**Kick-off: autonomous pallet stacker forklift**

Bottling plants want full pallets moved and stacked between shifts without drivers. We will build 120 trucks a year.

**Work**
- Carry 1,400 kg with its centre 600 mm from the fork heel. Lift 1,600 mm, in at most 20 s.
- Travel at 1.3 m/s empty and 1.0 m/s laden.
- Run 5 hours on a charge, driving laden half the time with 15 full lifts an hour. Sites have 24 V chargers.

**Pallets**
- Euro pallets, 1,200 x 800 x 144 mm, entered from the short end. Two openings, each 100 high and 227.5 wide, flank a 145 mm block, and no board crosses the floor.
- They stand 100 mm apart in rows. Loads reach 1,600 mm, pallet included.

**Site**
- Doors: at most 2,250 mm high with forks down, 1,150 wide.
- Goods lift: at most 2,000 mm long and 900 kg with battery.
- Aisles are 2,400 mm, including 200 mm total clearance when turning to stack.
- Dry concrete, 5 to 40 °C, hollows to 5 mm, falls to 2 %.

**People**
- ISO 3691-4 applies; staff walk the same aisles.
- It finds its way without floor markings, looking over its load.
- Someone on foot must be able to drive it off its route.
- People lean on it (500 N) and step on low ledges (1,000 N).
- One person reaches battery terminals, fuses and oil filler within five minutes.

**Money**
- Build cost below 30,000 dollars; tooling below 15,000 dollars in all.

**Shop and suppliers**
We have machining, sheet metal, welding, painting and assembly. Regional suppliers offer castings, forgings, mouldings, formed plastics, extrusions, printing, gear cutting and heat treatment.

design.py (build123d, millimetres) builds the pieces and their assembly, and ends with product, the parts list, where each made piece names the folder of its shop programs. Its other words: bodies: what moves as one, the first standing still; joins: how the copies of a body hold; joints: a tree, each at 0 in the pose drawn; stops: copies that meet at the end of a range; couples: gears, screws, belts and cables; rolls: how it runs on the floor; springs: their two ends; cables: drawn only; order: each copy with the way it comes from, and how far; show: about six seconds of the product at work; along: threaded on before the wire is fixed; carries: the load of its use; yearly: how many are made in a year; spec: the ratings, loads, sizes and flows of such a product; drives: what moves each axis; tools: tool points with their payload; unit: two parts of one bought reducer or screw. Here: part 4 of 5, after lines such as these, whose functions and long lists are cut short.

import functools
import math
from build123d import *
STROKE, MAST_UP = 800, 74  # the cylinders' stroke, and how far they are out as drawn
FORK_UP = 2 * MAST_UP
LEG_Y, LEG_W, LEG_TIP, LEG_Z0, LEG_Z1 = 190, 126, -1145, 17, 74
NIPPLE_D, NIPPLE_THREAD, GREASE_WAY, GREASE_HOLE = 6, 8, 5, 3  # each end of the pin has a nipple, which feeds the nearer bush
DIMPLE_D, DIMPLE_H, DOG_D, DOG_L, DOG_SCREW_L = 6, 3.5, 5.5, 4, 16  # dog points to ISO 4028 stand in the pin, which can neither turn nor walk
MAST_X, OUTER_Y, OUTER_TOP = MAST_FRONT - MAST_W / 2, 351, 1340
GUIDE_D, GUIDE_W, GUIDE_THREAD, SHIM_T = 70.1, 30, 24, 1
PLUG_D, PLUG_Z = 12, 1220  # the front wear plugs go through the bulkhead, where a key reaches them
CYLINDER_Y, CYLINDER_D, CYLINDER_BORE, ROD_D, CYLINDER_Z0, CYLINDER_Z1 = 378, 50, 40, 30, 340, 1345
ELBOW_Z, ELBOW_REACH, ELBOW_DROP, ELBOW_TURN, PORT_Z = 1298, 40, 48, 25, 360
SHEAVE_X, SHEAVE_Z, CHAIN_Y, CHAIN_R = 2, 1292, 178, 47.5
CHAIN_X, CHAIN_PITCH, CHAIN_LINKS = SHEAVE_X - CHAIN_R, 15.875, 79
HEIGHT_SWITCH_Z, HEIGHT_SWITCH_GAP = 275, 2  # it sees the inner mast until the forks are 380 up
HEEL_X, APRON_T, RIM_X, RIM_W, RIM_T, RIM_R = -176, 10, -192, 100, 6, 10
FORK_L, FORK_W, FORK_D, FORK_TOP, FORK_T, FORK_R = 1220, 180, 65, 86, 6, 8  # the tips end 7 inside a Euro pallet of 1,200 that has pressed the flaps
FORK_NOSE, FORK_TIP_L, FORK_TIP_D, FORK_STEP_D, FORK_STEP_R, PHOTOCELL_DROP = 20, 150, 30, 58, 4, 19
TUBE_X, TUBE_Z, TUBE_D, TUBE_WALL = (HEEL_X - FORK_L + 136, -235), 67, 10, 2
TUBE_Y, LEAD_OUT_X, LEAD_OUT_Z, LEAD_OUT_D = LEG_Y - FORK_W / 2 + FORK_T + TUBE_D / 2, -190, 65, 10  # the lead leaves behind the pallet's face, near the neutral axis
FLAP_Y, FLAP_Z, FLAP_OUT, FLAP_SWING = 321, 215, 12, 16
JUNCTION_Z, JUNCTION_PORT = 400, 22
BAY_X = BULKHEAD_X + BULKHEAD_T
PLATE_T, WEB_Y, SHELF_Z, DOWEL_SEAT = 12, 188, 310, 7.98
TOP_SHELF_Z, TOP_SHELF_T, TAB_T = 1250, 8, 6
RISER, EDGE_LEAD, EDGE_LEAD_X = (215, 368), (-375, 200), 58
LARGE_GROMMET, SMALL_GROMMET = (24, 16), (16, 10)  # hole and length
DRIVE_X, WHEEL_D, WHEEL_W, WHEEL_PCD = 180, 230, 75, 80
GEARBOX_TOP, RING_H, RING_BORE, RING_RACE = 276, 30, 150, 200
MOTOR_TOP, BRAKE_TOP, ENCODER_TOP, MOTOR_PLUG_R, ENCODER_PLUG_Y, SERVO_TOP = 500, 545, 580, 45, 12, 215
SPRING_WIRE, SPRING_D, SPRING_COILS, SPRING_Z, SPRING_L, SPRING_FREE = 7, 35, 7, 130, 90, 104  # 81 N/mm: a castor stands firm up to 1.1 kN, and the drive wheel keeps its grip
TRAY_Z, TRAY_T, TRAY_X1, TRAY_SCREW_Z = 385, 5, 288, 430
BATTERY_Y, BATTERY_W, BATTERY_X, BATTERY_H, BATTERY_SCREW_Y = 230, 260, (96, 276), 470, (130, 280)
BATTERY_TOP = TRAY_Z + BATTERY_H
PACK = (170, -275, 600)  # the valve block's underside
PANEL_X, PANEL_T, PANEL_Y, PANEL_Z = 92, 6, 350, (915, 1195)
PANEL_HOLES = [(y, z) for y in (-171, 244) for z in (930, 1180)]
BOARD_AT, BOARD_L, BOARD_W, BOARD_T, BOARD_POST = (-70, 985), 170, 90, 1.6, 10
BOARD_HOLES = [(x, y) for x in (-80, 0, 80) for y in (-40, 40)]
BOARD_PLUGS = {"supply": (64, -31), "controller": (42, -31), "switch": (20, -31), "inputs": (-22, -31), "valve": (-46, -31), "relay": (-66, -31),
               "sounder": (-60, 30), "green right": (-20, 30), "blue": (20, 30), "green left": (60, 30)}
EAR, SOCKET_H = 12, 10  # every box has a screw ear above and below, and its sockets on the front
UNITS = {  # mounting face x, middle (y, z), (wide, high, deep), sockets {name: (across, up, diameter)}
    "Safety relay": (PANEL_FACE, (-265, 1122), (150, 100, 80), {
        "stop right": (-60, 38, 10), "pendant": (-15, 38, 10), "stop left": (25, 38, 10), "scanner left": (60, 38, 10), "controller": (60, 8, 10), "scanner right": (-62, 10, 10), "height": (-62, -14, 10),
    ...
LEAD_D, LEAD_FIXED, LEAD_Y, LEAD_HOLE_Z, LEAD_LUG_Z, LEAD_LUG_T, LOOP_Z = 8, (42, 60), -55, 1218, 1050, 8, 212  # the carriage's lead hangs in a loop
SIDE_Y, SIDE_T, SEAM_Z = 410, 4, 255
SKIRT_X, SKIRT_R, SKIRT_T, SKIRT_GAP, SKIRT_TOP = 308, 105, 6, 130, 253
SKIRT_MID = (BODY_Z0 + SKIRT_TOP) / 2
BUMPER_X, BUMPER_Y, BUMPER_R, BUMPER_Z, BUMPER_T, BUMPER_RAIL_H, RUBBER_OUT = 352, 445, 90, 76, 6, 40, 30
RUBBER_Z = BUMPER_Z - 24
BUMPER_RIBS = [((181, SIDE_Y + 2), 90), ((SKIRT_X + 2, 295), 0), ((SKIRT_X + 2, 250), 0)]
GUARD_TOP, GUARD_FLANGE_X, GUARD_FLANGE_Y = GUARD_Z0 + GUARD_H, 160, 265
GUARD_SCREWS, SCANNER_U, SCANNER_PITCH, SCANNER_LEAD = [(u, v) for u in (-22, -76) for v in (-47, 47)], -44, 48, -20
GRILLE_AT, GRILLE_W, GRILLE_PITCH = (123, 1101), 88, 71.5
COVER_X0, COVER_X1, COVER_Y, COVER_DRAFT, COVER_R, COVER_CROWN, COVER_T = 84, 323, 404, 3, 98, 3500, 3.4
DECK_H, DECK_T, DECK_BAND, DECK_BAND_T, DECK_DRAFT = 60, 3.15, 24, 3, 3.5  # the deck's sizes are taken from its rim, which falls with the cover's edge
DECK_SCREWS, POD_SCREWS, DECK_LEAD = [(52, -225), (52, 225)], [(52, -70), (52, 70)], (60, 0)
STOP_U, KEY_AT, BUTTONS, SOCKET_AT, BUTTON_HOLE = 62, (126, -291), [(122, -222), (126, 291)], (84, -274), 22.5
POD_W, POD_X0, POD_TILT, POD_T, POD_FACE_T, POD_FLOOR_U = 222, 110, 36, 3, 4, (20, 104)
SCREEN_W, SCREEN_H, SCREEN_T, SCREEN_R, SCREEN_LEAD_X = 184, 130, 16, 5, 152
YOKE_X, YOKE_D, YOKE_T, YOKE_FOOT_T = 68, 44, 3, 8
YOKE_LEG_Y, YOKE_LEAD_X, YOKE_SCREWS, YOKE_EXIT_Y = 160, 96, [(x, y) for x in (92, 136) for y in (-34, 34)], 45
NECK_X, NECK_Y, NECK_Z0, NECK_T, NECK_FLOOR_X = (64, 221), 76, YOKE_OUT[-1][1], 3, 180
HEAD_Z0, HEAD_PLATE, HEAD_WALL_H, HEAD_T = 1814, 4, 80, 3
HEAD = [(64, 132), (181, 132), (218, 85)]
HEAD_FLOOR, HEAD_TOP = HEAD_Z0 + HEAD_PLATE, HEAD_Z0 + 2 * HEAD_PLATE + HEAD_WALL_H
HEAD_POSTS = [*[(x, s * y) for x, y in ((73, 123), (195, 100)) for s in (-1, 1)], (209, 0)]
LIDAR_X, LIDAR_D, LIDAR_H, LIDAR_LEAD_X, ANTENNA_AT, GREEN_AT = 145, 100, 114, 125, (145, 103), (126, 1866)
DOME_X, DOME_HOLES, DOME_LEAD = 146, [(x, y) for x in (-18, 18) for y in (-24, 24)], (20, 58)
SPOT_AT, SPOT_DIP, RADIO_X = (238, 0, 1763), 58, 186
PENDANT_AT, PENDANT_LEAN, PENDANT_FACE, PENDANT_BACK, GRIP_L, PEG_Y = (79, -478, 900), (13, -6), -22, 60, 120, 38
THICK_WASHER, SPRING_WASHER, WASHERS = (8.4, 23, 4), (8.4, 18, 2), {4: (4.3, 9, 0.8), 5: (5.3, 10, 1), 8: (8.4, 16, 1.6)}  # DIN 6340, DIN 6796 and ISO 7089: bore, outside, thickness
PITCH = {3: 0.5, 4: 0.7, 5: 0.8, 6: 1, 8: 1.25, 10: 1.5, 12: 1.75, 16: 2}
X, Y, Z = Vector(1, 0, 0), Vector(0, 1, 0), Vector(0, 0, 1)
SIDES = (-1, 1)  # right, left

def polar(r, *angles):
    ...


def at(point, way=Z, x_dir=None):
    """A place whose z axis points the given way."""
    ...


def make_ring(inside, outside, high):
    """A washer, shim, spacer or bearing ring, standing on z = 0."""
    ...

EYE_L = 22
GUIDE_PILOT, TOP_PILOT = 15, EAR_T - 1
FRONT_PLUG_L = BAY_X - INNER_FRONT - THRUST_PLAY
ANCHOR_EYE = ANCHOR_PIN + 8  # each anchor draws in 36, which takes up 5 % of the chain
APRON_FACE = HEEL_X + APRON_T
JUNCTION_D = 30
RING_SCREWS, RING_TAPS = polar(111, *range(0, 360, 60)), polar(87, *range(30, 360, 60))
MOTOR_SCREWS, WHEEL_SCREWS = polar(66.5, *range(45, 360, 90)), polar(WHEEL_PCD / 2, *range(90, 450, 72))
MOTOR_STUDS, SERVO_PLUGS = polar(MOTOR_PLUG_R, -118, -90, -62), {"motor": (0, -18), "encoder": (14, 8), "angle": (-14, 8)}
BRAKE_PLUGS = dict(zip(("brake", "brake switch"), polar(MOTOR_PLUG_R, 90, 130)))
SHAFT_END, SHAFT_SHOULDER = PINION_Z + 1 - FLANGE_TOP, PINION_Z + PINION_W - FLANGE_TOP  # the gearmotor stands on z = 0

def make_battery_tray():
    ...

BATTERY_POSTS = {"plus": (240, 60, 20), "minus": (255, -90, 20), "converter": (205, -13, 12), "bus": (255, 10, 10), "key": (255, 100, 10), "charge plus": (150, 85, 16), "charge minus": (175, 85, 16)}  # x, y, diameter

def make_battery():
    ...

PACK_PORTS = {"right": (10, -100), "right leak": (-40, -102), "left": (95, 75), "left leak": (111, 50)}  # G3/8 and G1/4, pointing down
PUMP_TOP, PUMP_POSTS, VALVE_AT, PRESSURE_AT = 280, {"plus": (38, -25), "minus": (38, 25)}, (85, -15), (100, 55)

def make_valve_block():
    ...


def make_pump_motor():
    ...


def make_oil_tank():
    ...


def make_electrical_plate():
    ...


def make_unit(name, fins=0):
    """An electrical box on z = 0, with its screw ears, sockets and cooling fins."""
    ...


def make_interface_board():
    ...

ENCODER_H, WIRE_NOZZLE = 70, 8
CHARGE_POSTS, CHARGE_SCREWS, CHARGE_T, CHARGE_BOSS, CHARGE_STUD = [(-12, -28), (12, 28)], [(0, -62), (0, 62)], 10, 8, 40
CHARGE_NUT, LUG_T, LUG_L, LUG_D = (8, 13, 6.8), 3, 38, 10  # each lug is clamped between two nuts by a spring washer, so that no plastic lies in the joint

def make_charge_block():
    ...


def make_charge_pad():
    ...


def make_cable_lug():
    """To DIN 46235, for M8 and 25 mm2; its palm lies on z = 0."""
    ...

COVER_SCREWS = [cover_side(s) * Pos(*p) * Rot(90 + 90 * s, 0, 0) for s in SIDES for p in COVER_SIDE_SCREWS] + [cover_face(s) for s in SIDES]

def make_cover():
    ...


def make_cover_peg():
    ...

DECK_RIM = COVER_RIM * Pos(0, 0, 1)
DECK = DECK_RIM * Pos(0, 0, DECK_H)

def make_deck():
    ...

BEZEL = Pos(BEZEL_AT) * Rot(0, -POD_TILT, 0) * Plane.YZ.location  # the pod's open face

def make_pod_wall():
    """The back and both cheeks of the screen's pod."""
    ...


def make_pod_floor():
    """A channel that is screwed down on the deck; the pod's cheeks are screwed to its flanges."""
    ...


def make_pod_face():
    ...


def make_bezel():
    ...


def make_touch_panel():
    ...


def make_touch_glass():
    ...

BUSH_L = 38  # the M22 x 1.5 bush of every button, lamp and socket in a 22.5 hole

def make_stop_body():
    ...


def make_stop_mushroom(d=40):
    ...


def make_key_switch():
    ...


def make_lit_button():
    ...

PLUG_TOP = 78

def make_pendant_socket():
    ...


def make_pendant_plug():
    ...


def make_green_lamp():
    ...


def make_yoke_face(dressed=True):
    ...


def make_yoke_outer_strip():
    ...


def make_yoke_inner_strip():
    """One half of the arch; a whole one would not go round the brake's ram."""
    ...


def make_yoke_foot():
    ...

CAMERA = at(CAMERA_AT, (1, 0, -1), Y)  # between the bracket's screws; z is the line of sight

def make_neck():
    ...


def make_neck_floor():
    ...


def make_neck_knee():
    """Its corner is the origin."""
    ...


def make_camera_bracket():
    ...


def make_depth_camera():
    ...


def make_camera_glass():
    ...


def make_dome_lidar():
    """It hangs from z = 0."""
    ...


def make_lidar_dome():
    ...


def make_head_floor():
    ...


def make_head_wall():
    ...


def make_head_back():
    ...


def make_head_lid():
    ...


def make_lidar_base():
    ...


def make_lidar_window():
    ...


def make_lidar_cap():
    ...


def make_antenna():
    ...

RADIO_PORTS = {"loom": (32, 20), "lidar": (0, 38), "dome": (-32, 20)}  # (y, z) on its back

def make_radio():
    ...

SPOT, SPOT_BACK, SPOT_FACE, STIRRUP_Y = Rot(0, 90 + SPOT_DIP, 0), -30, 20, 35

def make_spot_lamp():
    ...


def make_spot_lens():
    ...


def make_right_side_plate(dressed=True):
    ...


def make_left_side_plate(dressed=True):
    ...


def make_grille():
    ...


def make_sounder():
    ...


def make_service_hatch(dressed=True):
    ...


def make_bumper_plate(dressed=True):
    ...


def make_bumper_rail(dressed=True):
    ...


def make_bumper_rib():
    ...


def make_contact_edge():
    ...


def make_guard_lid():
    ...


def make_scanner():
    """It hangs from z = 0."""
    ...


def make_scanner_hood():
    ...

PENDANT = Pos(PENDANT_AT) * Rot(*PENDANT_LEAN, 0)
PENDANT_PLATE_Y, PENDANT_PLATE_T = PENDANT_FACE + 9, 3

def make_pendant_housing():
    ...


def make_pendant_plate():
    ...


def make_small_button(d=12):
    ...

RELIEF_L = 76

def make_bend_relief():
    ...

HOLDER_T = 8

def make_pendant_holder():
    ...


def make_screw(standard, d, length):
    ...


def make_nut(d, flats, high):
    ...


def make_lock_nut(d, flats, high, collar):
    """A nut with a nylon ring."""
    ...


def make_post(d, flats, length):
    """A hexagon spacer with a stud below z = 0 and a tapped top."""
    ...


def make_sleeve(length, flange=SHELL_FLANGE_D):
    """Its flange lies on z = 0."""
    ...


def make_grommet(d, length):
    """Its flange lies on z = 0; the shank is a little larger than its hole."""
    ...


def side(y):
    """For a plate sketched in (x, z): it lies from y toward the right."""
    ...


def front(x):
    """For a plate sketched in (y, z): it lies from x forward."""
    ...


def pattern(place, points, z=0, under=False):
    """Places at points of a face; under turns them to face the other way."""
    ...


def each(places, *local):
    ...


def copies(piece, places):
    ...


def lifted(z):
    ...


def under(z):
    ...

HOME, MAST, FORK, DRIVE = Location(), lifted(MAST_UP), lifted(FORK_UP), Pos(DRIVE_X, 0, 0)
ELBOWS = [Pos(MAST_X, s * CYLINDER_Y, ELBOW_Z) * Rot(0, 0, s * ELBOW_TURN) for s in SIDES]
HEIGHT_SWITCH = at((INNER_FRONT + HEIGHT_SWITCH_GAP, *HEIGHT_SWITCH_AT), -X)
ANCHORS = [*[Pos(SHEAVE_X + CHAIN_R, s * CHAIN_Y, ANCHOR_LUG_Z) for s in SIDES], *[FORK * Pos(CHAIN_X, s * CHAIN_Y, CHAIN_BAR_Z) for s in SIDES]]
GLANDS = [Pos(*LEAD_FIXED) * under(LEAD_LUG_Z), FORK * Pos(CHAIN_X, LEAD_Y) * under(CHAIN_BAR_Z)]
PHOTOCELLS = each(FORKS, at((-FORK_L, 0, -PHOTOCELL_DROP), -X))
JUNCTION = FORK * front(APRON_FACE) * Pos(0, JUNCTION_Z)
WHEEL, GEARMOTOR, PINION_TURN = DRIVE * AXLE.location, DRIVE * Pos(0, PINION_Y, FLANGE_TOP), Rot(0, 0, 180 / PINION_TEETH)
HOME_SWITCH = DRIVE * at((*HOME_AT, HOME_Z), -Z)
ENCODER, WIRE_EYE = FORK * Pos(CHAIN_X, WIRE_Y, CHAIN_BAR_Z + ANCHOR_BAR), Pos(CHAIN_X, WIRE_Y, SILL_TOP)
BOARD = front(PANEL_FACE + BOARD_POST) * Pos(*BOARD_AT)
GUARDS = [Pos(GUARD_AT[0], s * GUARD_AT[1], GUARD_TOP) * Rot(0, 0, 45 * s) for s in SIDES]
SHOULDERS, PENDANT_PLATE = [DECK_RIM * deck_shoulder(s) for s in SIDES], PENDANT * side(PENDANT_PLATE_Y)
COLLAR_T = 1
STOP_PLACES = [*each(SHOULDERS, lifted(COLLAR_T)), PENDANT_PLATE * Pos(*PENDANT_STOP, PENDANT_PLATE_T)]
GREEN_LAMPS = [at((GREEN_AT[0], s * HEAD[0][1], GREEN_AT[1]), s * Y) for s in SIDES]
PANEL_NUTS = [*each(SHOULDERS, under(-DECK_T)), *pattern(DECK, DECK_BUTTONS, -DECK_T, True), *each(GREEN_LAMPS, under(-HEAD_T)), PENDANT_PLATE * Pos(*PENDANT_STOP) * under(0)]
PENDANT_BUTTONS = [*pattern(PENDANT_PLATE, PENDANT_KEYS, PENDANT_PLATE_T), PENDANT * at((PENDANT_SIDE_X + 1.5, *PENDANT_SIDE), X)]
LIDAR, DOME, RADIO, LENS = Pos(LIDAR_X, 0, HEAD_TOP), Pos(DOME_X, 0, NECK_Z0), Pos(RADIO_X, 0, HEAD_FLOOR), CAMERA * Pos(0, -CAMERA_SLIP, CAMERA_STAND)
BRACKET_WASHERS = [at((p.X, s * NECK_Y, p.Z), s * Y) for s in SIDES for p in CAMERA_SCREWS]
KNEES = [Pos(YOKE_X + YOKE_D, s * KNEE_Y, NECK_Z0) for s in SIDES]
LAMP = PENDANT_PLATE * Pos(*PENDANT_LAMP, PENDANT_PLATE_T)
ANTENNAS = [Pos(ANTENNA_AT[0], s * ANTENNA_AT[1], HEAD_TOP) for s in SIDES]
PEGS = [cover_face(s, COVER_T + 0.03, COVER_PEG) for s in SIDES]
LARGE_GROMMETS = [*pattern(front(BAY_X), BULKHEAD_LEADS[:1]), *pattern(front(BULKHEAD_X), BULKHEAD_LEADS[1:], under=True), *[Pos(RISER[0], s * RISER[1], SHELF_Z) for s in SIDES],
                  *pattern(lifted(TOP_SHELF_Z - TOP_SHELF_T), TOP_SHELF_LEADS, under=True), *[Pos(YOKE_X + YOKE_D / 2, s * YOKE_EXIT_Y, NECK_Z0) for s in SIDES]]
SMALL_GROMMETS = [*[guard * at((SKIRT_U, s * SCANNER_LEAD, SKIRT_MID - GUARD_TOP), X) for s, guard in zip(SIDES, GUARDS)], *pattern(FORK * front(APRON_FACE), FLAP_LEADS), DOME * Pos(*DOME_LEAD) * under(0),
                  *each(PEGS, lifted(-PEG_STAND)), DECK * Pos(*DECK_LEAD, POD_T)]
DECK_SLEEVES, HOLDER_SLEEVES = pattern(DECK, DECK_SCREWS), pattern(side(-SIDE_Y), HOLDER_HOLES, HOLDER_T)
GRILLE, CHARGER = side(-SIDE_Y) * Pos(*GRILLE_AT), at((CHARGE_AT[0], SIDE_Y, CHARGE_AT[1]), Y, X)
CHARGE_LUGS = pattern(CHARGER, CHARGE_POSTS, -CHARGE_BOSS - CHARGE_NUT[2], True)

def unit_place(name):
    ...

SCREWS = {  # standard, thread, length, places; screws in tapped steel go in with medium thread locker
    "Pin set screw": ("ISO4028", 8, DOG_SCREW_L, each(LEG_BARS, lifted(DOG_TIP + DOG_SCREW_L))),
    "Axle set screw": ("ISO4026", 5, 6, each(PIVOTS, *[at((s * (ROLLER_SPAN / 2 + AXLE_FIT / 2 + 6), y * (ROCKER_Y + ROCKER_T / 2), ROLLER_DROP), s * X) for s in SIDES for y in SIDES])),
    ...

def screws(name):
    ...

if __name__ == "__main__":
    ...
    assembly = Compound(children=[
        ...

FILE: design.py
        # battery, power pack and electrics
        Pos(0, BATTERY_Y) * make_battery_tray(),  # Battery tray-1
        *screws("Tray screw"),  # Tray screw
        Pos(0, BATTERY_Y, TRAY_Z) * make_battery(),  # Battery-1
        *screws("Battery screw"),  # Battery screw
        Pos(PACK) * make_valve_block(),  # Valve block-1
        Pos(PACK) * make_pump_motor(),  # Pump motor-1
        Pos(PACK) * make_oil_tank(),  # Oil tank-1
        *screws("Pack screw"),  # Pack screw
        front(PANEL_X) * make_electrical_plate(),  # Electrical plate-1
        *copies(make_ring(6.4, 12, PANEL_X - BAY_X), pattern(front(BAY_X), PANEL_HOLES)),  # Plate spacer
        *screws("Plate screw"),  # Plate screw
        unit_place("Safety relay") * make_unit("Safety relay"),  # Safety relay-1
        unit_place("Navigation controller") * make_unit("Navigation controller", 8),  # Navigation controller-1
        unit_place("Network switch") * make_unit("Network switch"),  # Network switch-1
        unit_place("Converter") * make_unit("Converter", 4),  # Converter-1
        unit_place("Pump contactor") * make_unit("Pump contactor"),  # Pump contactor-1
        unit_place("Valve driver") * make_unit("Valve driver"),  # Valve driver-1
        unit_place("Main contactor") * make_unit("Main contactor"),  # Main contactor-1
        unit_place("Main fuse") * make_unit("Main fuse"),  # Main fuse-1
        unit_place("Branch fuses") * make_unit("Branch fuses"),  # Branch fuses-1
        unit_place("Return bar") * make_unit("Return bar"),  # Return bar-1
        unit_place("Traction drive") * make_unit("Traction drive", 4),  # Traction drive-1
        unit_place("Steering drive") * make_unit("Steering drive", 3),  # Steering drive-1
        *screws("Box screw"),  # Box screw
        *copies(make_post(3, 5.5, BOARD_POST), pattern(BOARD, BOARD_HOLES, -BOARD_POST)),  # Board post
        BOARD * make_interface_board(),  # Interface board-1
        *screws("Board screw"),  # Board screw
        *copies(make_grommet(*LARGE_GROMMET), LARGE_GROMMETS),  # Large grommet
        *copies(make_grommet(*SMALL_GROMMET), SMALL_GROMMETS),  # Small grommet
        # yoke and head
        *copies(make_yoke_face(), [front(YOKE_X), front(YOKE_X + YOKE_D - YOKE_T)]),  # Yoke face
        front(YOKE_X + YOKE_T) * make_yoke_outer_strip(),  # Yoke outer strip-1
        *copies(make_yoke_inner_strip(), [front(YOKE_X + YOKE_D / 2) * Rot(0, 90 - 90 * s, 0) for s in SIDES]),  # Yoke inner strip
        *copies(make_yoke_foot(), [Pos(0, s * YOKE_LEG_Y, TOP_SHELF_Z) for s in SIDES]),  # Yoke foot
        *screws("Yoke screw"),  # Yoke screw
        HOME * make_neck(),  # Neck-1
        lifted(NECK_Z0) * make_neck_floor(),  # Neck floor-1
        *copies(make_neck_knee(), KNEES),  # Neck knee
        *screws("Knee screw"),  # Knee screw
        lifted(HEAD_Z0) * make_head_floor(),  # Head floor-1
        lifted(HEAD_FLOOR) * make_head_wall(),  # Head wall-1
        lifted(HEAD_FLOOR) * front(HEAD[0][0]) * make_head_back(),  # Head back-1
        *copies(make_post(5, 8, HEAD_WALL_H), pattern(lifted(HEAD_FLOOR), HEAD_POSTS)),  # Head post
        lifted(HEAD_TOP - HEAD_PLATE) * make_head_lid(),  # Head lid-1
        *copies(make_ring(*WASHERS[5]), pattern(lifted(HEAD_TOP), HEAD_POSTS)),  # Lid washer
        *screws("Lid screw"),  # Lid screw
        LIDAR * make_lidar_base(),  # Lidar base-1
        LIDAR * make_lidar_window(),  # Lidar window-1
        LIDAR * make_lidar_cap(),  # Lidar cap-1
        *screws("Lidar screw"),  # Lidar screw
        *copies(make_antenna(), ANTENNAS),  # Antenna
        *copies(make_nut(8, 13, 4), each(ANTENNAS, under(-HEAD_PLATE))),  # Antenna nut
        RADIO * make_radio(),  # Radio-1
        *screws("Radio screw"),  # Radio screw
        *copies(make_green_lamp(), GREEN_LAMPS),  # Green lamp
        DOME * make_dome_lidar(),  # Obstacle lidar-1
        DOME * make_lidar_dome(),  # Obstacle lidar dome-1
        *screws("Dome screw"),  # Dome screw
        CAMERA * make_camera_bracket(),  # Camera bracket-1
        LENS * make_depth_camera(),  # Depth camera-1
        LENS * make_camera_glass(),  # Camera glass-1
        *screws("Camera screw"),  # Camera screw
        *copies(make_ring(*WASHERS[4]), BRACKET_WASHERS),  # Bracket washer
        *screws("Bracket screw"),  # Bracket screw
        Pos(SPOT_AT) * make_spot_lamp(),  # Spot lamp-1
        Pos(SPOT_AT) * make_spot_lens(),  # Spot lens-1
        *copies(make_screw("ISO7380", 5, 10), [Pos(SPOT_AT) * at((0, s * STIRRUP_Y, 0), s * Y) for s in SIDES]),  # Spot pivot screw
        *screws("Spot screw"),  # Spot screw
        # cover, deck and screen
        HOME * make_cover(),  # Cover-1
        *copies(make_cover_peg(), PEGS),  # Cover peg
        *copies(make_sleeve(COVER_T), COVER_SCREWS[:4]),  # Cover sleeve
        *copies(make_sleeve(COVER_T), COVER_SCREWS[4:]),  # Black cover sleeve
        *screws("Cover screw"),  # Cover screw
        DECK_RIM * make_deck(),  # Deck-1
        *copies(make_sleeve(DECK_T), DECK_SLEEVES),  # Deck sleeve
        *screws("Deck screw"),  # Deck screw
        *copies(make_ring(BUTTON_HOLE, 60, COLLAR_T), SHOULDERS),  # Stop collar
        *copies(make_stop_body(), STOP_PLACES),  # Stop switch
        *copies(make_stop_mushroom(), STOP_PLACES[:2]),  # Stop mushroom
        STOP_PLACES[2] * make_stop_mushroom(30),  # Pendant mushroom-1
        DECK * Pos(*KEY_AT) * make_key_switch(),  # Key switch-1
        *copies(make_lit_button(), pattern(DECK, BUTTONS)),  # Lit button
        DECK * Pos(*SOCKET_AT) * make_pendant_socket(),  # Pendant socket-1
        DECK * Pos(*SOCKET_AT) * make_pendant_plug(),  # Pendant plug-1
        *copies(make_nut(22, 27, 5), PANEL_NUTS),  # Panel nut
        DECK * make_pod_floor(),  # Pod floor-1
        HOME * make_pod_wall(),  # Pod wall-1
        BEZEL * make_pod_face(),  # Pod face-1
        *screws("Pod screw"),  # Pod screw
        BEZEL * make_touch_panel(),  # Touch panel-1
        BEZEL * make_touch_glass(),  # Touch glass-1
        BEZEL * make_bezel(),  # Bezel-1
        *screws("Bezel screw"),  # Bezel screw
        # side plates, bumper, scanners and pendant
        side(SIDE_T - SIDE_Y) * make_right_side_plate(),  # Right side plate-1
        side(SIDE_Y - SIDE_T) * make_left_side_plate(),  # Left side plate-1
        *screws("Side plate screw"),  # Side plate screw
        GRILLE * make_grille(),  # Grille-1
        GRILLE * lifted(-SIDE_T) * make_sounder(),  # Sounder-1
        *screws("Grille screw"),  # Grille screw
        CHARGER * make_charge_block(),  # Charging block-1
        *copies(make_charge_pad(), [CHARGER * Pos(*p, CHARGE_T) * Rot(0, 0, 180 * k) for k, p in enumerate(CHARGE_POSTS)]),  # Charging pad
        *copies(make_nut(*CHARGE_NUT), each(CHARGE_LUGS, lifted(-CHARGE_NUT[2]), lifted(LUG_T + WASHERS[8][2] + SPRING_WASHER[2]))),  # Charging nut
        *copies(make_cable_lug(), CHARGE_LUGS),  # Charging lug

        *copies(make_ring(*WASHERS[8]), each(CHARGE_LUGS, lifted(LUG_T))),  # Lug washer
        *copies(make_ring(*SPRING_WASHER), each(CHARGE_LUGS, lifted(LUG_T + WASHERS[8][2]))),  # Lug spring washer
        *screws("Charger screw"),  # Charger screw
        *copies(make_lock_nut(5, 8, 4.7, 1.5), pattern(CHARGER, CHARGE_SCREWS, -SIDE_T, True)),  # Charger screw nut
        front(SKIRT_X) * make_service_hatch(),  # Service hatch-1
        *screws("Hatch screw"),  # Hatch screw
        *screws("Stay screw"),  # Stay screw
        lifted(BUMPER_Z) * make_bumper_plate(),  # Bumper plate-1
        lifted(BUMPER_Z) * make_bumper_rail(),  # Bumper rail-1
        *copies(make_bumper_rib(), [Pos(x, s * y, BUMPER_Z + BUMPER_T) * Rot(0, 0, s * a) for s in SIDES for (x, y), a in BUMPER_RIBS]),  # Bumper rib
        lifted(RUBBER_Z) * make_contact_edge(),  # Contact edge-1
        *screws("Bumper screw"),  # Bumper screw
        *copies(make_guard_lid(), GUARDS),  # Guard lid
        *copies(make_scanner(), each(GUARDS, Pos(SCANNER_U, 0))),  # Corner scanner
        *copies(make_scanner_hood(), each(GUARDS, Pos(SCANNER_U, 0))),  # Scanner hood
        *screws("Scanner screw"),  # Scanner screw
        *screws("Guard screw"),  # Guard screw
        HOME * make_pendant_holder(),  # Pendant holder-1
        *copies(make_sleeve(HOLDER_T, 14), HOLDER_SLEEVES),  # Holder sleeve
        *screws("Holder screw"),  # Holder screw
        *copies(make_lock_nut(6, 10, 5.2, 1.8), each(HOLDER_SLEEVES, under(-HOLDER_T - SIDE_T))),  # Holder nut
        PENDANT * make_pendant_housing(),  # Pendant housing-1
        PENDANT_PLATE * make_pendant_plate(),  # Pendant plate-1
        *copies(make_small_button(), PENDANT_BUTTONS),  # Pendant button
        *copies(make_nut(12, 14, 3), [*each(PENDANT_BUTTONS[:2], under(-PENDANT_PLATE_T)), PENDANT_BUTTONS[2] * under(-10.5)]),  # Button nut
        LAMP * make_small_button(8),  # Pendant lamp-1
        LAMP * under(-PENDANT_PLATE_T) * make_nut(8, 13, 4),  # Lamp nut-1
        *screws("Pendant screw"),  # Pendant screw
        PENDANT * lifted(-GRIP_L) * make_bend_relief(),  # Bend relief-1
    ])


# ---------------------------------------------------------------- cables, hoses and chains

def spot(place, *local):
    return tuple((place * Pos(*local)).position)


def cable(d, finish, *corners, bend=4):
    """A run through corners, each rounded to bend x d. A name among them is the body that carries the corners after it."""
    body, points = "frame", []
    for corner in corners:
        if isinstance(corner, str):
            body = corner
        else:
            points.append((body, Vector(corner)))
    legs = [b - a for (_, a), (_, b) in zip(points, points[1:])]
    wants = [0, *[bend * d * math.tan(math.radians(a.get_angle(b)) / 2) for a, b in zip(legs, legs[1:])], 0]
    share = [min(1, (leg.length - 0.5) / max(a + b, 1)) for leg, a, b in zip(legs, wants, wants[1:])]
    marks = [(*points[0], legs[0])]
    for k, (body, corner) in enumerate(points[1:-1]):
        cut = wants[k + 1] * min(share[k], share[k + 1])
        marks += [(body, corner + leg.normalized() * (way * cut), leg) for way, leg in ((-1, legs[k]), (1, legs[k + 1]))]
    marks.append((*points[-1], legs[-1]))
    return {"d": d, "finish": finish, "through": [[body, tuple(p), tuple(way.normalized())] for body, p, way in marks]}


def socket(name, key, x):
    """From a socket straight forward to the layer x of the wiring."""
    if name == "board":
        start = spot(BOARD, *BOARD_PLUGS[key], BOARD_T)
    else:
        start = spot(unit_place(name), *UNITS[name][3][key][:2], UNITS[name][2][2] + SOCKET_H)
    return [start, (x, *start[1:])]


def rise(start, z):
    return [tuple(start), (*start[:2], z)]


def link(d, finish, a, *way_and_b, bend=4):
    """A cable from one end a, by way of further corners, to the other end b."""
    *way, b = way_and_b
    return cable(d, finish, *a, *way, *reversed(b), bend=bend)


def patch(d, finish, a, b, x, *way):
    """A cable between two sockets, in the layer x."""
    return link(d, finish, socket(*a, x), *[(x, *p) for p in way], socket(*b, x))


def battery(key, z):
    x, y, _ = BATTERY_POSTS[key]
    return rise((x, BATTERY_Y + y, BATTERY_TOP + SOCKET_H), z)


def deck_lead(place, z):
    """From the back of a button down to the height z."""
    return [spot(place, 0, 0, -BUSH_L), *rise(spot(place, 0, 0, -BUSH_L - 12), z)]


def up_the_yoke(s, x, z, layer):
    """From the wiring layer up one leg into the neck."""
    top_x = x - YOKE_LEAD_X + YOKE_X + YOKE_D / 2
    return [(layer, s * YOKE_LEG_Y, z), (x, s * YOKE_LEG_Y, z), (x, s * YOKE_LEG_Y, 1585), (top_x, s * 114, 1676), (top_x, s * YOKE_EXIT_Y, 1676), (top_x, s * YOKE_EXIT_Y, 1750)]


def radio(key, x):
    y, z = RADIO_PORTS[key]
    return [spot(RADIO, -21, y, z), (x, y, HEAD_FLOOR + z)]


def scanner_lead(s, z):
    start, inside = (spot(GUARDS[s > 0], u, s * SCANNER_LEAD, SKIRT_MID - GUARD_TOP) for u in (SCANNER_U - 37, -129))
    return [start, inside, (*inside[:2], 200), (RISER[0] + 5, s * RISER[1], 260), (RISER[0] + 5, s * RISER[1], z)]


def half_turn(x, y, radius):
    """A half turn at the sheaves' height, which rides on the inner mast."""
    return [["inner mast", (x + radius * c, y, SHEAVE_Z + MAST_UP + radius * s), (-s, 0, c)] for c, s in polar(1, 0, 45, 90, 135, 180)]


def chain(k):
    fixed, moving = (spot(ANCHORS[i], 0, 0, ANCHOR_EYE) for i in (k, k + 2))
    return {"d": 15, "finish": "blackened steel", "through": [["frame", fixed, (0, 0, 1)], *half_turn(SHEAVE_X, fixed[1], CHAIN_R), ["carriage", moving, (0, 0, -1)]]}


def lead_loop(d, finish):
    """From the gland on the bulkhead down, round a half turn that rides as the inner mast does, and up to the gland on the carriage."""
    fixed, moving = (Vector(spot(gland, 0, 0, 25)) for gland in GLANDS)
    across = Vector(fixed.X - moving.X, fixed.Y - moving.Y) / 2
    centre = Vector(moving.X, moving.Y, LOOP_Z + MAST_UP) + across
    turn = [["inner mast", tuple(centre + across * c - Z * (across.length * s)), tuple(across.normalized() * -s - Z * c)] for c, s in polar(1, 0, 45, 90, 135, 180)]
    return {"d": d, "finish": finish, "through": [["frame", tuple(fixed), (0, 0, -1)], *turn, ["carriage", tuple(moving), (0, 0, 1)]]}


def carriage_lead():
    """From the controller through the bulkhead, round the hanging loop, to the junction box."""
    loop, (x, y), z = lead_loop(LEAD_D, BLACK), LEAD_FIXED, JUNCTION_Z + FORK_UP
    down = cable(LEAD_D, BLACK, *socket(NAV, "carriage", 208), (208, y, LEAD_HOLE_Z), (x, y, LEAD_HOLE_Z), spot(GLANDS[0], 0, 0, 0))
    up = cable(LEAD_D, BLACK, "carriage", spot(GLANDS[1], 0, 0, 0), (CHAIN_X, LEAD_Y, z), (-80, 0, z), spot(JUNCTION, 0, 0, JUNCTION_D + SOCKET_H))
    return {**loop, "through": [*down["through"], *loop["through"], *up["through"]]}


def photocell_lead(s):
    """Through the tube in the fork, out by the hole at its heel and up the apron."""
    wall, x, y = LEG_Y - (FORK_W - FORK_T) / 2, APRON_FACE + 16, LEG_Y - FORK_W / 2 - 24
    way = [(TUBE_X[0] - 70, LEG_Y, FORK_TOP - PHOTOCELL_DROP), (TUBE_X[0] - 12, TUBE_Y, TUBE_Z), (TUBE_X[1] + 8, TUBE_Y, TUBE_Z), (LEAD_OUT_X - 8, wall + 15, LEAD_OUT_Z), (LEAD_OUT_X + 8, wall - 15, LEAD_OUT_Z),
           (x, y, LEAD_OUT_Z), (x, y, JUNCTION_Z - JUNCTION_PORT)]
    return cable(4, BLACK, "carriage", spot(PHOTOCELLS[s > 0], 0, 0, -50), *[(x, s * y, z + FORK_UP) for x, y, z in way], spot(JUNCTION, s * 30, -JUNCTION_PORT, 16))


def coiled_cord():
    """The pendant's cord: straight tails, and coils that open toward the top under their own weight."""
    turns, r, steps = 58, 11, 6
    line = Spline((171, -441, 657), (213, -428, 659), (258, -406, 691), (292, -381, 748), (313, -353, 841), (325, -328, 964), (327, -310, 1084), (327, -303, 1160))
    coil = []
    for k in range(turns * steps + 1):
        f = k / (turns * steps)
        u = 0.72 * f + 0.28 * f ** 3
        along = line % u
        out = along.cross(Vector(1, 1, -0.2)).normalized()
        c, s = polar(1, 360 * k / steps)[0]
        coil.append(["frame", tuple(line @ u + (out * c + along.cross(out) * s) * r), tuple((along.cross(out) * c - out * s + along * 0.14).normalized())])
    foot, down = spot(PENDANT, 0, 0, -GRIP_L - RELIEF_L), tuple(-PENDANT.z_axis.direction)
    tail = [((322, -298, 1195), (-0.3, 0.1, 1)), ((304, -295, 1250), (-0.05, 0, 1)), ((296, -290, 1325), (-0.25, 0.1, 1)), ((270, -280, 1420), (-0.3, 0.1, 1)), ((228, -275, 1488), (-1, 0, 0.1)),
            (spot(DECK, *SOCKET_AT, PLUG_TOP), tuple(-DECK.z_axis.direction))]
    return {"d": 6, "finish": "black rubber", "through": [["frame", spot(PENDANT, 0, 0, 10 - GRIP_L), down], ["frame", foot, down], ["frame", (135, -438, 668), (1, -0.2, -0.5)], *coil, *[["frame", p, way] for p, way in tail]]}


def pendant_lead(x, y, end, deep, *way):
    """One pair of the cord's cores, from the gland up the grip to the back of a button."""
    return cable(2, GREY, *[spot(PENDANT, *p) for p in ((x, y, 10 - GRIP_L), (x, y, 10), *way)], spot(end, 0, 0, -deep - 12), spot(end, 0, 0, -deep), bend=3)


def pack_port(key, z):
    return rise(spot(Pos(PACK), *PACK_PORTS[key], -12), z)


def leak_off(s, z):
    x, y, top = spot(ELBOWS[s > 0], ELBOW_REACH, 0, -ELBOW_DROP)
    return [(x, y, top), (x, y, z)]


def pump(key, z):
    return rise(spot(Pos(PACK), *PUMP_POSTS[key], PUMP_TOP + SOCKET_H), z)


def servo(key, z):
    return rise(spot(GEARMOTOR, *SERVO_PLUGS[key], SERVO_TOP + SOCKET_H), z)


RED, BLACK, ORANGE, GREY, YELLOW, GREEN, VIOLET = (f"{colour} plastic" for colour in ("red", "black", "orange", "grey", "yellow", "green", "#6a3d9a"))
NAV, RELAY, SWITCH, TRACTION, STEER, MAIN, PUMP = "Navigation controller", "Safety relay", "Network switch", "Traction drive", "Steering drive", "Main contactor", "Pump contactor"
FUSES, RETURN, VALVE, PORT_X = "Branch fuses", "Return bar", "Valve driver", MAST_X + 38

# Rails
#   The key wakes the battery's own disconnect switch; with the key off, no rail is live.
#   Power, 25.6 V from the battery, 250 A fuse, 300 A main contactor; every return ends on the return bar, and the frame carries no current:
#     traction drive, 74 A rated and 200 A peak -> traction motor (three phases) and its encoder;
#     40 A fuse, steering drive, 20 A rated and 50 A peak -> steering servo, its absolute encoder and the straight-ahead switch;
#     pump contactor, 115 A -> pump motor. Charging pads -> the battery's own charge switch, 100 A; they are dead until a charger is found.
#   Key lines, 5 A fuse each, ahead of the contactor: they keep both drives' logic awake, and precharge their capacitors before it closes.
#   Logic, 15 A fuse, 24 V 10 A from the isolated converter, shared out through fuses by the interface board, 8.5 A in all; its inlet is a Mega-Fit plug, which fits none of the JST VH branches:
#     navigation controller (screen, lit buttons, pressure sensor, camera by USB, carriage junction with height encoder; CAN to drives, valve driver and battery),
#     network switch (radio in the head, which feeds both lidars),
#     the valve driver's logic, whose 0 V is never switched,
#     four switched outputs for the green lamps, blue spot and sounder,
#     safety relay, 3.8 A with its loads (both stop buttons, pendant, both scanners, contact edge, height switch, the second outputs of both motor encoders, both mirror contacts, the brake's release switch).
#   The safety relay drives all that stops the truck, each by a test-pulsed output and a cable of its own; the navigation controller can only ask for them:
#     brake, 1.2 A, switched in plus and in minus, so that either switch alone closes it; a 22 V suppressor in its plug lets it close at once, and its release switch is read back at every start and stop;
#     pump contactor coil and main contactor coil, 0.5 A each, both read back by their mirror contacts;
#     the valve driver's power stage, 1 A, switched in plus by two switches in line.
#   The valve driver sets the lowering valve's current, for ramps and creep; it bleeds off part of the pump's flow to creep upward.
#   The safety relay picks the scanners' fields by speed and steering angle, and allows only creep speed with the forks raised or leading; in bends it holds the side acceleration to 1 m/s2.
#   A scanner's stop brakes by the motor, then takes the torque off both drives and switches off: the brake closes by its springs, the pump stops and the valve shuts.
#   Stop buttons and contact edge do so at once, and open the main contactor too; it closes again only if its mirror contact has shown it open.
#   It also opens, and stays open, if the pump contactor's mirror contact has not closed 0.1 s after its coil went off, or if a test pulse or the brake's switch shows a fault.
CABLES = [
    chain(0), chain(1),
    cable(1.5, "steel", spot(WIRE_EYE, 0, 0, EYE_L), "carriage", spot(ENCODER, 0, 0, -WIRE_NOZZLE)),  # draw wire
    # hoses
    link(14, "black rubber", pack_port("right", PORT_Z), [(PORT_X, -CYLINDER_Y, PORT_Z)]),
    link(14, "black rubber", pack_port("left", PORT_Z), (265, 282, PORT_Z), (170, CYLINDER_Y, PORT_Z), [(PORT_X, CYLINDER_Y, PORT_Z)]),
    link(8, "black rubber", pack_port("right leak", PORT_Z + 35), leak_off(-1, PORT_Z + 35)),
    link(8, "black rubber", pack_port("left leak", PORT_Z), (281, 288, PORT_Z), (175, 394, PORT_Z), leak_off(1, PORT_Z)),
    # battery, 50 mm2
    link(14, RED, battery("plus", 965), socket("Main fuse", "in", 0)[:1]),
    patch(14, RED, ("Main fuse", "out"), (MAIN, "in"), 235),
    link(14, BLACK, battery("minus", 950), (255, 50, 950), socket(RETURN, "battery", 215)),
    # traction drive and pump, 35 mm2; charging, 25 mm2
    patch(12, RED, (MAIN, "drive"), (TRACTION, "plus"), 245),
    patch(12, BLACK, (TRACTION, "minus"), (RETURN, "traction"), 190),
    patch(12, RED, (MAIN, "pump"), (PUMP, "in"), 255),
    link(12, RED, socket(PUMP, "out", 0)[:1], pump("plus", 997)),
    link(12, BLACK, socket(RETURN, "pump", 208), (208, -160, 930), pump("minus", 930)),
    *[link(10, colour, rise(spot(lug, 0, LUG_L, LUG_D / 2), 935), battery(key, 935)) for colour, key, lug in zip((RED, BLACK), ("charge plus", "charge minus"), CHARGE_LUGS)],
    # steering drive, 6 mm2 each way; its motor 3 x 4 mm2
    patch(6, RED, (MAIN, "steering"), (FUSES, "steering in"), 200),
    patch(6, RED, (FUSES, "steering out"), (STEER, "plus"), 200),
    patch(6, BLACK, (STEER, "minus"), (RETURN, "steering"), 160),
    link(11, ORANGE, socket(STEER, "motor", DRIVE_X), servo("motor", 0)[:1]),
    link(5, GREEN, socket(STEER, "encoder", 194), servo("encoder", 640)),
    link(4, GREY, socket(STEER, "home", 235), rise(spot(HOME_SWITCH, 0, 0, -50), 560)),
    # traction motor, one lead of 25 mm2 for each phase
    *[link(10, ORANGE, socket(TRACTION, phase, 280), (280, y, 630), "steering", rise((DRIVE_X + x, stud, BRAKE_TOP + 20), z)) for phase, y, z, (x, stud) in zip("uvw", (-70, -38, -6), (650, 630, 612), MOTOR_STUDS)],
    link(6, GREEN, socket(TRACTION, "encoder", 260), (260, 20, 680), "steering", rise((DRIVE_X, -ENCODER_PLUG_Y, ENCODER_TOP + SOCKET_H), 680)),
    # logic supply and key lines
    link(7, BLACK, battery("converter", 960), socket(FUSES, "logic in", 0)[:1]),
    patch(7, BLACK, (FUSES, "logic out"), ("Converter", "in"), 175),
    patch(7, BLACK, ("Converter", "out"), ("board", "supply"), 225),
    patch(5, BLACK, ("board", "controller"), (NAV, "supply"), 200),
    patch(5, BLACK, ("board", "switch"), (SWITCH, "supply"), 190),
    patch(5, BLACK, ("board", "relay"), (RELAY, "supply"), 210),
    patch(5, BLACK, ("board", "valve"), (VALVE, "supply"), 160),
    patch(4, RED, (FUSES, "traction key"), (TRACTION, "key"), 160, (80, 895)),
    patch(4, RED, (FUSES, "steering key"), (STEER, "key"), 205),
    # signals
    patch(8, GREY, (NAV, "outputs"), ("board", "inputs"), 215),
    patch(5, VIOLET, (NAV, "bus"), (TRACTION, "bus in"), 210),
    patch(5, VIOLET, (TRACTION, "bus out"), (STEER, "bus in"), 165),
    patch(5, VIOLET, (STEER, "bus out"), (VALVE, "bus"), 240),
    link(5, VIOLET, battery("bus", 1050), socket(NAV, "battery", 190)),
    patch(6, GREEN, (NAV, "network"), (SWITCH, "controller"), 200),
    link(5, GREY, socket(VALVE, "coil", 210), rise(spot(Pos(PACK), *VALVE_AT, 65), 760)),
    link(4, GREY, socket(NAV, "pressure", 205), rise(spot(Pos(PACK), *PRESSURE_AT, 65), 800)),
    link(4, GREY, socket("board", "sounder", 170), (170, -360, 1040), (GRILLE_AT[0] + 40, -360, 1060), (GRILLE_AT[0], -352, 1060), [spot(GRILLE, 0, 0, -SIDE_T - 34), (GRILLE_AT[0], -356, GRILLE_AT[1])]),
    # safety circuit, each of two channels
    patch(5, YELLOW, (NAV, "relay"), (RELAY, "controller"), 205),
    patch(4, YELLOW, (RELAY, "contactor"), (MAIN, "coil"), 205),
    patch(4, YELLOW, (RELAY, "mirror"), (MAIN, "mirror"), 215),
    patch(4, YELLOW, (RELAY, "pump coil"), (PUMP, "coil"), 205),
    patch(4, YELLOW, (RELAY, "pump mirror"), (PUMP, "mirror"), 230, (-287, 1040)),
    patch(4, YELLOW, (RELAY, "valve"), (VALVE, "power"), 228),
    *[link(5, YELLOW, socket(RELAY, key, 221), (221, y, high), (221, y, z), "steering", rise(spot(DRIVE, *plug, BRAKE_TOP + 20), z))
      for (key, plug), (y, high, z) in zip(BRAKE_PLUGS.items(), ((70, 790, 620), (85, 840, 635)))],
    patch(5, YELLOW, (RELAY, "traction stop"), (TRACTION, "stop"), 220),
    patch(5, YELLOW, (RELAY, "steering stop"), (STEER, "stop"), 235),
    link(6, YELLOW, socket(RELAY, "traction speed", 270), (270, 40, 720), (270, 40, 660), "steering", rise((DRIVE_X, ENCODER_PLUG_Y, ENCODER_TOP + SOCKET_H), 660)),
    link(5, YELLOW, socket(RELAY, "steering angle", 220), (220, -105, 760), (220, -105, 690), servo("angle", 600)),
    link(4, YELLOW, socket(RELAY, "height", 210), (RISER[0] - 3, 4 - RISER[1], 980), (RISER[0] - 3, 4 - RISER[1], HEIGHT_SWITCH_Z), [spot(HEIGHT_SWITCH, 0, 0, -50), spot(HEIGHT_SWITCH, 0, 0, -80)]),
    link(5, YELLOW, socket(RELAY, "scanner right", 205), scanner_lead(-1, 1000)),
    link(5, YELLOW, socket(RELAY, "scanner left", 205), (205, 280, 1160), scanner_lead(1, 1050)),
    link(4, YELLOW, socket(RELAY, "edge", 200), (RISER[0] - 3, -4 - RISER[1], 1000), (RISER[0] - 3, -4 - RISER[1], EDGE_LEAD[1]), [(EDGE_LEAD_X, -BUMPER_Y, RUBBER_Z), (EDGE_LEAD_X, EDGE_LEAD[0], RUBBER_Z), (EDGE_LEAD_X, *EDGE_LEAD), (130, *EDGE_LEAD)]),
    # deck
    link(5, YELLOW, socket(RELAY, "stop right", 260), deck_lead(STOP_PLACES[0], 1215)),
    link(5, YELLOW, socket(RELAY, "stop left", 215), (215, -150, 1226), (215, 200, 1226), deck_lead(STOP_PLACES[1], 1226)),
    link(7, YELLOW, socket(RELAY, "pendant", 250), deck_lead(DECK * Pos(*SOCKET_AT), 1230)),
    link(4, GREY, battery("key", 1195), (275, 0, 1195), (275, -250, 1195), deck_lead(DECK * Pos(*KEY_AT), 1215)),
    link(4, GREY, socket(NAV, "start", 195), deck_lead(DECK * Pos(*BUTTONS[0]), 1216)),
    link(4, GREY, socket(NAV, "reset", 210), deck_lead(DECK * Pos(*BUTTONS[1]), 1205)),
    link(5, GREEN, socket(NAV, "screen", 205), (205, -15, 1205), (SCREEN_LEAD_X, 0, 1205), spot(DECK, *DECK_LEAD, POD_T), [spot(BEZEL, 0, 10, -6), (SCREEN_LEAD_X - 6, 0, 1438)]),
    # head
    link(7, GREEN, socket(SWITCH, "head", 190), *up_the_yoke(1, 98, 1214, 190), radio("loom", 92)),
    link(4, GREY, socket("board", "green left", 185), *up_the_yoke(1, 89, 1204, 185), [spot(GREEN_LAMPS[1], 0, 0, -BUSH_L), (GREEN_AT[0], 58, GREEN_AT[1]), (GREEN_AT[0], 58, 1805)]),
    link(4, GREY, socket("board", "green right", 185), (185, -110, 1186), *up_the_yoke(-1, 89, 1202, 185), [spot(GREEN_LAMPS[0], 0, 0, -BUSH_L), (GREEN_AT[0], -50, GREEN_AT[1]), (GREEN_AT[0], -50, 1805)]),
    link(4, GREY, socket("board", "blue", 225), *up_the_yoke(-1, 94, 1208, 225), (135, -20, 1790), [spot(Pos(SPOT_AT) * SPOT, 0, 0, SPOT_BACK - out) for out in (0, 16)]),
    link(5, BLACK, socket(NAV, "camera", 205), *up_the_yoke(-1, 100, 1214, 205), [spot(LENS, 0, 0, 0), spot(LENS, 0, 0, -55)]),  # USB 3
    link(5, BLACK, [(LIDAR_LEAD_X, 0, HEAD_TOP)], radio("lidar", LIDAR_LEAD_X)),
    link(4, BLACK, [spot(DOME, DOME_LEAD[0], 42, -9), spot(DOME, *DOME_LEAD, -9), spot(DOME, *DOME_LEAD, 62), (DOME_X, -32, 1790)], radio("dome", DOME_X)),
    *[link(3, BLACK, rise((ANTENNA_AT[0], s * ANTENNA_AT[1], HEAD_TOP - 8), HEAD_FLOOR + 30), [spot(RADIO, 0, s * 55, 30), spot(RADIO, 0, s * 78, 30)]) for s in SIDES],
    # carriage
    carriage_lead(), lead_loop(18, BLACK),
    *[photocell_lead(s) for s in SIDES],
    *[cable(4, BLACK, "carriage", *[(x, s * FLAP_Y, z + FORK_UP) for x, z in ((HEEL_X, FLAP_Z + 20), (APRON_FACE + 14, FLAP_Z + 20), (APRON_FACE + 14, JUNCTION_Z + JUNCTION_PORT))], spot(JUNCTION, s * 30, JUNCTION_PORT, 16)) for s in SIDES],
    link(5, GREY, ["carriage", *rise(spot(ENCODER, 0, 0, ENCODER_H + SOCKET_H), JUNCTION_Z + FORK_UP)], [spot(JUNCTION, 30, 0, 16), spot(JUNCTION, 60, 0, 16)]),
    # pendant: twelve cores, a pair for each button, the lamp and each channel of the stop button
    coiled_cord(),
    *[pendant_lead(s * 2.4, 0, button, 14) for s, button in zip(SIDES, PENDANT_BUTTONS)],
    *[pendant_lead(s * 1.2, 2.1, STOP_PLACES[2] * Pos(4 * s, 0), BUSH_L, (4 * s, 14, 32), (4 * s, 34, 34)) for s in SIDES],
    pendant_lead(-1.2, -2.1, LAMP, 14, (-20, 12, 36)), pendant_lead(1.2, -2.1, PENDANT_BUTTONS[2], 14),
]


# ---------------------------------------------------------------- the product

def n(name, *numbers):
    """Copies of a piece by their numbers."""
    return [f"{name}-{k}" for k in numbers or (1,)]


def every(name, count=None):
    return n(name, *range(1, (count or len(SCREWS[name][3])) + 1))


def ones(*names):
    return [f"{name}-1" for name in names]


def made(material, finish, *names):
    return {name: {"folder": name.lower().replace(" ", "_"), "material": material, "finish": finish} for name in names}


def bought(what, finish, grams, material="steel", **more):
    return {"bought": what, "finish": finish, "material": material, "grams": grams, **more}


def thread(d, z0, z1, points=((0, 0),), male=False, pitch=None):
    return [{"male": male, "d": d, "pitch": pitch or PITCH[d], "from": [*p, z0], "to": [*p, z1]} for p in points]


def joined(how, a, count_a, b, count_b):
    """Joins each copy of the more numerous piece to the copy of the other that it belongs to."""
    most = max(count_a, count_b)
    return [[f"{a}-{k * count_a // most + 1}", f"{b}-{k * count_b // most + 1}", how] for k in range(most)]


def put(names, way=None, travel=150):
    return {"put": names, "from": tuple(way), "travel": travel} if way else {"put": names}


def outside(name, count=2, travel=150, way=1):
    """The right copies from the right, then the left ones from the left (way=-1: from the middle)."""
    return [put(every(name, count)[k * count // 2:(k + 1) * count // 2], way * s * Y, travel) for k, s in enumerate(SIDES)]


def push_in(name, places, travel, *numbers):
    """Copies go in along their own axes."""
    ways = {}
    for k in numbers or range(1, len(places) + 1):
        ways.setdefault(tuple(round(v, 4) for v in places[k - 1].z_axis.direction), []).append(f"{name}-{k}")
    return [put(names, way, travel) for way, names in ways.items()]


def drive_in(name, *numbers):
    _, _, length, places = SCREWS[name]
    return push_in(name, places, length + 3, *numbers)


def way_of(place, s=1):
    return place.z_axis.direction * s


def group(name, *steps):
    return {"group": name, "steps": list(steps)}


def hinge(name, on, place, **more):
    return {"name": name, "type": "hinge", "on": on, "moves": name, "at": tuple(place.position), "axis": tuple(way_of(place)), **more}


S355, S235, BLACK_PAINT = "structural steel S355", "mild steel S235", "#17181a paint"
GEARBOX = "spur-bevel wheel gearbox 25:1, oil bath, 500 N m"
MOTOR = "traction motor 24 V 1.5 kW 3200 rpm with 16 N m spring brake, brake release switch and safety encoder"
GEARMOTOR_NAME = "steering servo 24 V 400 W with absolute safety encoder and 40:1 planetary reducer"
SLEWING, DRIVE_WHEEL = "four-point slewing ring, bore 150, 100 teeth module 2.5, sealed", "drive wheel 230 x 75, polyurethane on iron"
CASTOR = f"spring-loaded swivel castor 100 x 40, polyurethane, 400 kg, travel 10, preloaded compression spring 81 N/mm, free length {SPRING_FREE}"
CYLINDER = "single-acting hydraulic cylinder 40/30 x 800, 20 MPa"
POWER_PACK = "hydraulic power pack 24 V 2.2 kW, 7.5 L/min, 16 MPa, 5 L tank, with check, relief and lowering valves and pressure sensor"
LIDAR_NAME, DOME_NAME, CAMERA_NAME = "3D navigation lidar, 100 mm, 24 V 12 W", "dome lidar 65 x 65, 24 V 7 W", "stereo depth camera 90 x 25 x 25, USB"
SPOT_NAME, SCREEN, STOP, SCANNER = "blue LED spot lamp 24 V 6 W with stirrup", "touch panel 7 inch, 24 V 6 W", "emergency stop button 22 mm, two break contacts", "safety laser scanner 270 degrees, 24 V 4 W"
FLAP_NAME, CHARGE_NAME, PLUG = "pallet limit switch with spring-loaded flap, 24 V", "charging contact block, two poles, 100 A", "round bayonet connector, 12 poles, 22 mm"
GUIDE_NAME, TOP_NAME = "mast roller 70.1 x 30 with thrust pad, on a stub M24 x 1.5, 45 kN", "mast roller 52.5 x 40, on a screw-on stub 25 to order, 24 kN"
DRIVE_NAME = "servo drive 24 V {} A, {} A peak, CAN, safe torque off, key input with precharge"
M22 = thread(22, 0, -BUSH_L, male=True, pitch=1.5)
HAND = ("right", "left")
ROLLER_NAMES = [f"{hand} {end} roller" for hand in HAND for end in ("rear", "front")]
GUIDE_NAMES = [*[f"{hand} {end} carriage roller" for hand in HAND for end in ("lower", "upper")], *[f"{hand} foot roller" for hand in HAND]]


def load_roller_steps(k):
    """One roller with its axle, bearings and shims."""
    rings = lambda j: n("Roller bearing inner ring", j) + n("Roller bearing outer ring", j)
    return group(f"roller {k}", put(n("Load roller", k)), put(rings(2 * k - 1), -Y, 30), put(n("Roller axle", k), Y, 90), put(rings(2 * k), Y, 40),
                 put(n("Roller shim", 2 * k - 1), -Y, 20), put(n("Roller shim", 2 * k), Y, 20))


def sheave_steps(k, s):
    rings = lambda j: n("Sheave bearing inner ring", j) + n("Sheave bearing outer ring", j)
    return [group(f"sheave {k}", put(n("Sheave", k)), put(rings(2 * k - 1), -s * Y, 30), put(n("Sheave shim", 3 * k - 1), s * Y, 30), put(rings(2 * k), s * Y, 30),
                  put(n("Sheave shim", 3 * k - 2), -s * Y, 10), put(n("Sheave shim", 3 * k), s * Y, 10)),
            put([f"@sheave {k}"], -Z, 120), {"put": n("Sheave pin", k), "path": [[0, 67 * s, 0], [0, 0, -100], [0, -50 * s, 0], [-100, 0, 0]]}, put(n("End washer", 2 + k), -s * Y, 10), *drive_in("End screw", 2 + k)]


def mast_roller_steps(kind, k, place, shim):
    return [put(n("Stub shim", shim), way_of(place), 10), put(n(f"{kind} stub", k) + n(f"{kind} roller", k), way_of(place), 35)]


def fork_steps(k):
    return [group(f"fork {k}", put(n("Fork", k)), put(n("Fork bar", 2 * k - 1, 2 * k), X, 900), {"put": n("Lead tube", k), "path": [[0, 30 * SIDES[k - 1], 0], [0, 0, -80]]}, put(n("Fork nose", k), -X, 50)), put([f"@fork {k}"], -Z, 480)]


def anchor_steps(*numbers):
    return [step for k in numbers for step in (group(f"anchor {k}", put(n("Chain anchor", k)), put(n("Anchor nut", 2 * k), -Z, 85)), put([f"@anchor {k}"], Z, 70), put(n("Anchor nut", 2 * k - 1), -Z, 30))]


def flat(steps):
    return [step for part in steps for step in part]


product = {
    "name": "Driverless pallet stacker, 1,400 kg",
    "yearly": 120,
    "pieces": {
        **made(S355, BLACK_PAINT, "Sill", "Leg bottom", "Leg bar", "Leg nose", "Leg top", "Outer upright", "Roller ear", "Cylinder seat", "Side stay", "Bulkhead", "Anchor lug", "Web", "Castor plate", "Shelf",
               "Inner upright", "Left inner upright", "Rail end", "Foot tie", "Middle tie", "Top beam", "Sheave cheek", "Apron", "Guide plate", "Heel packer", "Heel plate", "Chain bar", "Fork", "Fork bar", "Side lug", "Fork nose", "Drive flange"),
        **made(S235, BLACK_PAINT, "Skirt", "Lower side", "Lead lug", "Peg tab", "Scanner guard", "Guard bar", "Bumper lug", "Top shelf", "Side tab", "Front tab", "Deck bracket", "Carriage rim", "Lead tube", "Battery tray",
               "Yoke face", "Yoke outer strip", "Yoke inner strip", "Yoke foot", "Neck", "Neck floor", "Neck knee", "Head floor", "Head wall", "Head back", "Head lid", "Camera bracket",
               "Right side plate", "Left side plate", "Service hatch", "Bumper plate", "Bumper rail", "Bumper rib", "Guard lid", "Pod floor", "Pod wall", "Pod face"),
        **made(S235, "#3c3d3c paint", "Grille"),
        **made(S235, "zinc steel", "Cylinder strap", "Castor shim"),
        **made(S355, "zinc steel", "Rocker"),
        **made("phosphor bronze", "bronze", "Side pad"),
        **made("alloy steel 42CrMo4", "blackened steel", "Rocker pin", "Roller axle", "Sheave", "Sheave pin", "Steering pinion"),
        **made("aluminium 5052-H32", "aluminium", "Electrical plate"),
        **made("aluminium 5052-H32", BLACK_PAINT, "Pendant plate"),
        **made("ABS", "#f4581c plastic", "Cover"),
        **made("ABS", "#17181a plastic", "Deck", "Bezel"),
        **made("ASA", "#f0c020 plastic", "Pendant housing", "Pendant holder"),

        **made("FR4", "green plastic", "Interface board"),
        **{name: {"bought": f"{standard} {'' if standard == 'TAPPING' else 'M'}{d}x{length}", "finish": "blackened steel" if standard in ("ISO10642", "ISO4026") or name in ("Grille screw", "Holder screw") else "zinc steel"}
           for name, (standard, d, length, _) in SCREWS.items()},
        "Pin set screw": bought("dog-point set screw ISO 4028 M8 x 16, with locking patch", "blackened steel", 5, threads=thread(8, 0, DOG_L - DOG_SCREW_L, male=True)),
        "Pivot bush": bought("flanged wrapped bronze bush ISO 3547, 20 x 23 x 11.5, with grease pockets", "bronze", 14, "bronze"),
        "Grease nipple": bought("flush grease nipple DIN 3405 A, M6 x 1", "zinc steel", 2, threads=thread(NIPPLE_D, 0, -6, male=True)),
        "Load roller": bought("load roller 80 x 60, polyurethane on steel, for two 6204 bearings, 600 kg", "#c9a468 plastic", 620, "polyurethane"),
        "Roller bearing inner ring": {"bought": "BEARING 6204"},
        "Roller bearing outer ring": {"bought": "BEARING 6204"},
        "Roller shim": bought("shim ring DIN 988 20 x 28 x 1", "steel", 2),
        "Castor top": bought(CASTOR, "zinc steel", 1450),
        "Castor spring": bought(CASTOR, "zinc steel", 250, "spring steel"),
        "Castor plunger": bought(CASTOR, "steel", 550),
        "Castor fork": bought(CASTOR, "zinc steel", 850),
        "Castor wheel": bought(CASTOR, "#c9a468 plastic", 900, "polyurethane"),
        "Gearbox case": bought(GEARBOX, "#4a5560 paint", 15500, "cast iron", threads=thread(8, GEARBOX_TOP, GEARBOX_TOP - 18, RING_SCREWS) + thread(6, GEARBOX_TOP, GEARBOX_TOP - 10, MOTOR_SCREWS)),
        "Wheel axle": bought(GEARBOX, "steel", 2400, threads=thread(10, 2, 15, WHEEL_SCREWS)),
        "Axle taper bearing": bought(GEARBOX, "steel", 170),
        "Axle seal": bought(GEARBOX, "black rubber", 12, "rubber NBR"),
        "Layshaft": bought(GEARBOX, "steel", 1100),
        "Layshaft bearing": bought(GEARBOX, "steel", 45),
        "Input pinion": bought(GEARBOX, "steel", 70),
        "Wheel rim": bought(DRIVE_WHEEL, "grey paint", 5500, "cast iron"),
        "Drive tyre": bought(DRIVE_WHEEL, "#c9a468 plastic", 1400, "polyurethane"),
        "Slewing gear": bought(SLEWING, "steel", 3900),
        "Slewing hub": bought(SLEWING, "steel", 3300, threads=thread(8, SHELF_Z, SHELF_Z - 20, RING_TAPS)),
        "Traction stator": bought(MOTOR, "#2b2d30 paint", 8500, "aluminium"),
        "Traction rotor": bought(MOTOR, "steel", 4000),
        "Traction brake": bought(MOTOR, "zinc steel", 2400),
        "Traction encoder": bought(MOTOR, "black plastic", 200, "aluminium"),
        "Steering reducer": bought(GEARMOTOR_NAME, "aluminium", 1900),
        "Steering stator": bought(GEARMOTOR_NAME, "#2b2d30 paint", 1100, "aluminium"),
        "Steering rotor": bought(GEARMOTOR_NAME, "steel", 450),
        "Steering shaft": bought(GEARMOTOR_NAME, "steel", 700, threads=thread(8, SHAFT_END, SHAFT_END + 18)),
        "Pinion key": bought("parallel key DIN 6885 A 6 x 6 x 22", "steel", 6),
        "Pinion washer": bought("hardened thick washer DIN 6340 M8", "blackened steel", 11),
        "Straight-ahead switch": bought("inductive proximity switch M12, flush, range 2 mm, 24 V", "nickel", 25, "brass", threads=thread(12, 0, -50, male=True, pitch=1)),
        "Flange dowel": {"bought": "ISO2338 8x30"},
        "Sheave bearing inner ring": bought("ball bearing 6305-2RS, 25 x 62 x 17", "steel", 75),
        "Sheave bearing outer ring": bought("ball bearing 6305-2RS, 25 x 62 x 17", "steel", 155),
        "Sheave shim": bought("shim ring DIN 988 25 x 35 x 2", "steel", 7),
        "Guide stub": bought(GUIDE_NAME, "steel", 360, threads=thread(GUIDE_THREAD, 0, -GUIDE_PILOT, male=True, pitch=1.5)),
        "Guide roller": bought(GUIDE_NAME, "steel", 600),
        "Top stub": bought(TOP_NAME, "steel", 380, threads=thread(12, -TOP_PILOT, 26 - TOP_PILOT)),
        "Top roller": bought(TOP_NAME, "steel", 450),
        "Stub shim": bought("shim ring DIN 988 26 x 37 x 1", "steel", 4),
        "Lead gland": {"bought": "GLAND M16"},
        "Wire eye": bought("eye screw M6 x 10", "zinc steel", 11, threads=thread(6, 0, -10, male=True)),
        "Target spacer": bought("spacer 13 x 8.4 x 4, steel", "zinc steel", 2.4),
        "End washer": bought("hardened thick washer DIN 6340 M12", "blackened steel", 32),
        "Pad washer": bought("hardened thick washer DIN 6340 M8", "blackened steel", 11),
        "Front wear plug": bought("mast wear plug M12 x 1, short, bronze, with locking patch", "bronze", 11, "bronze", threads=thread(PLUG_D, 0, -FRONT_PLUG_L, male=True, pitch=1)),
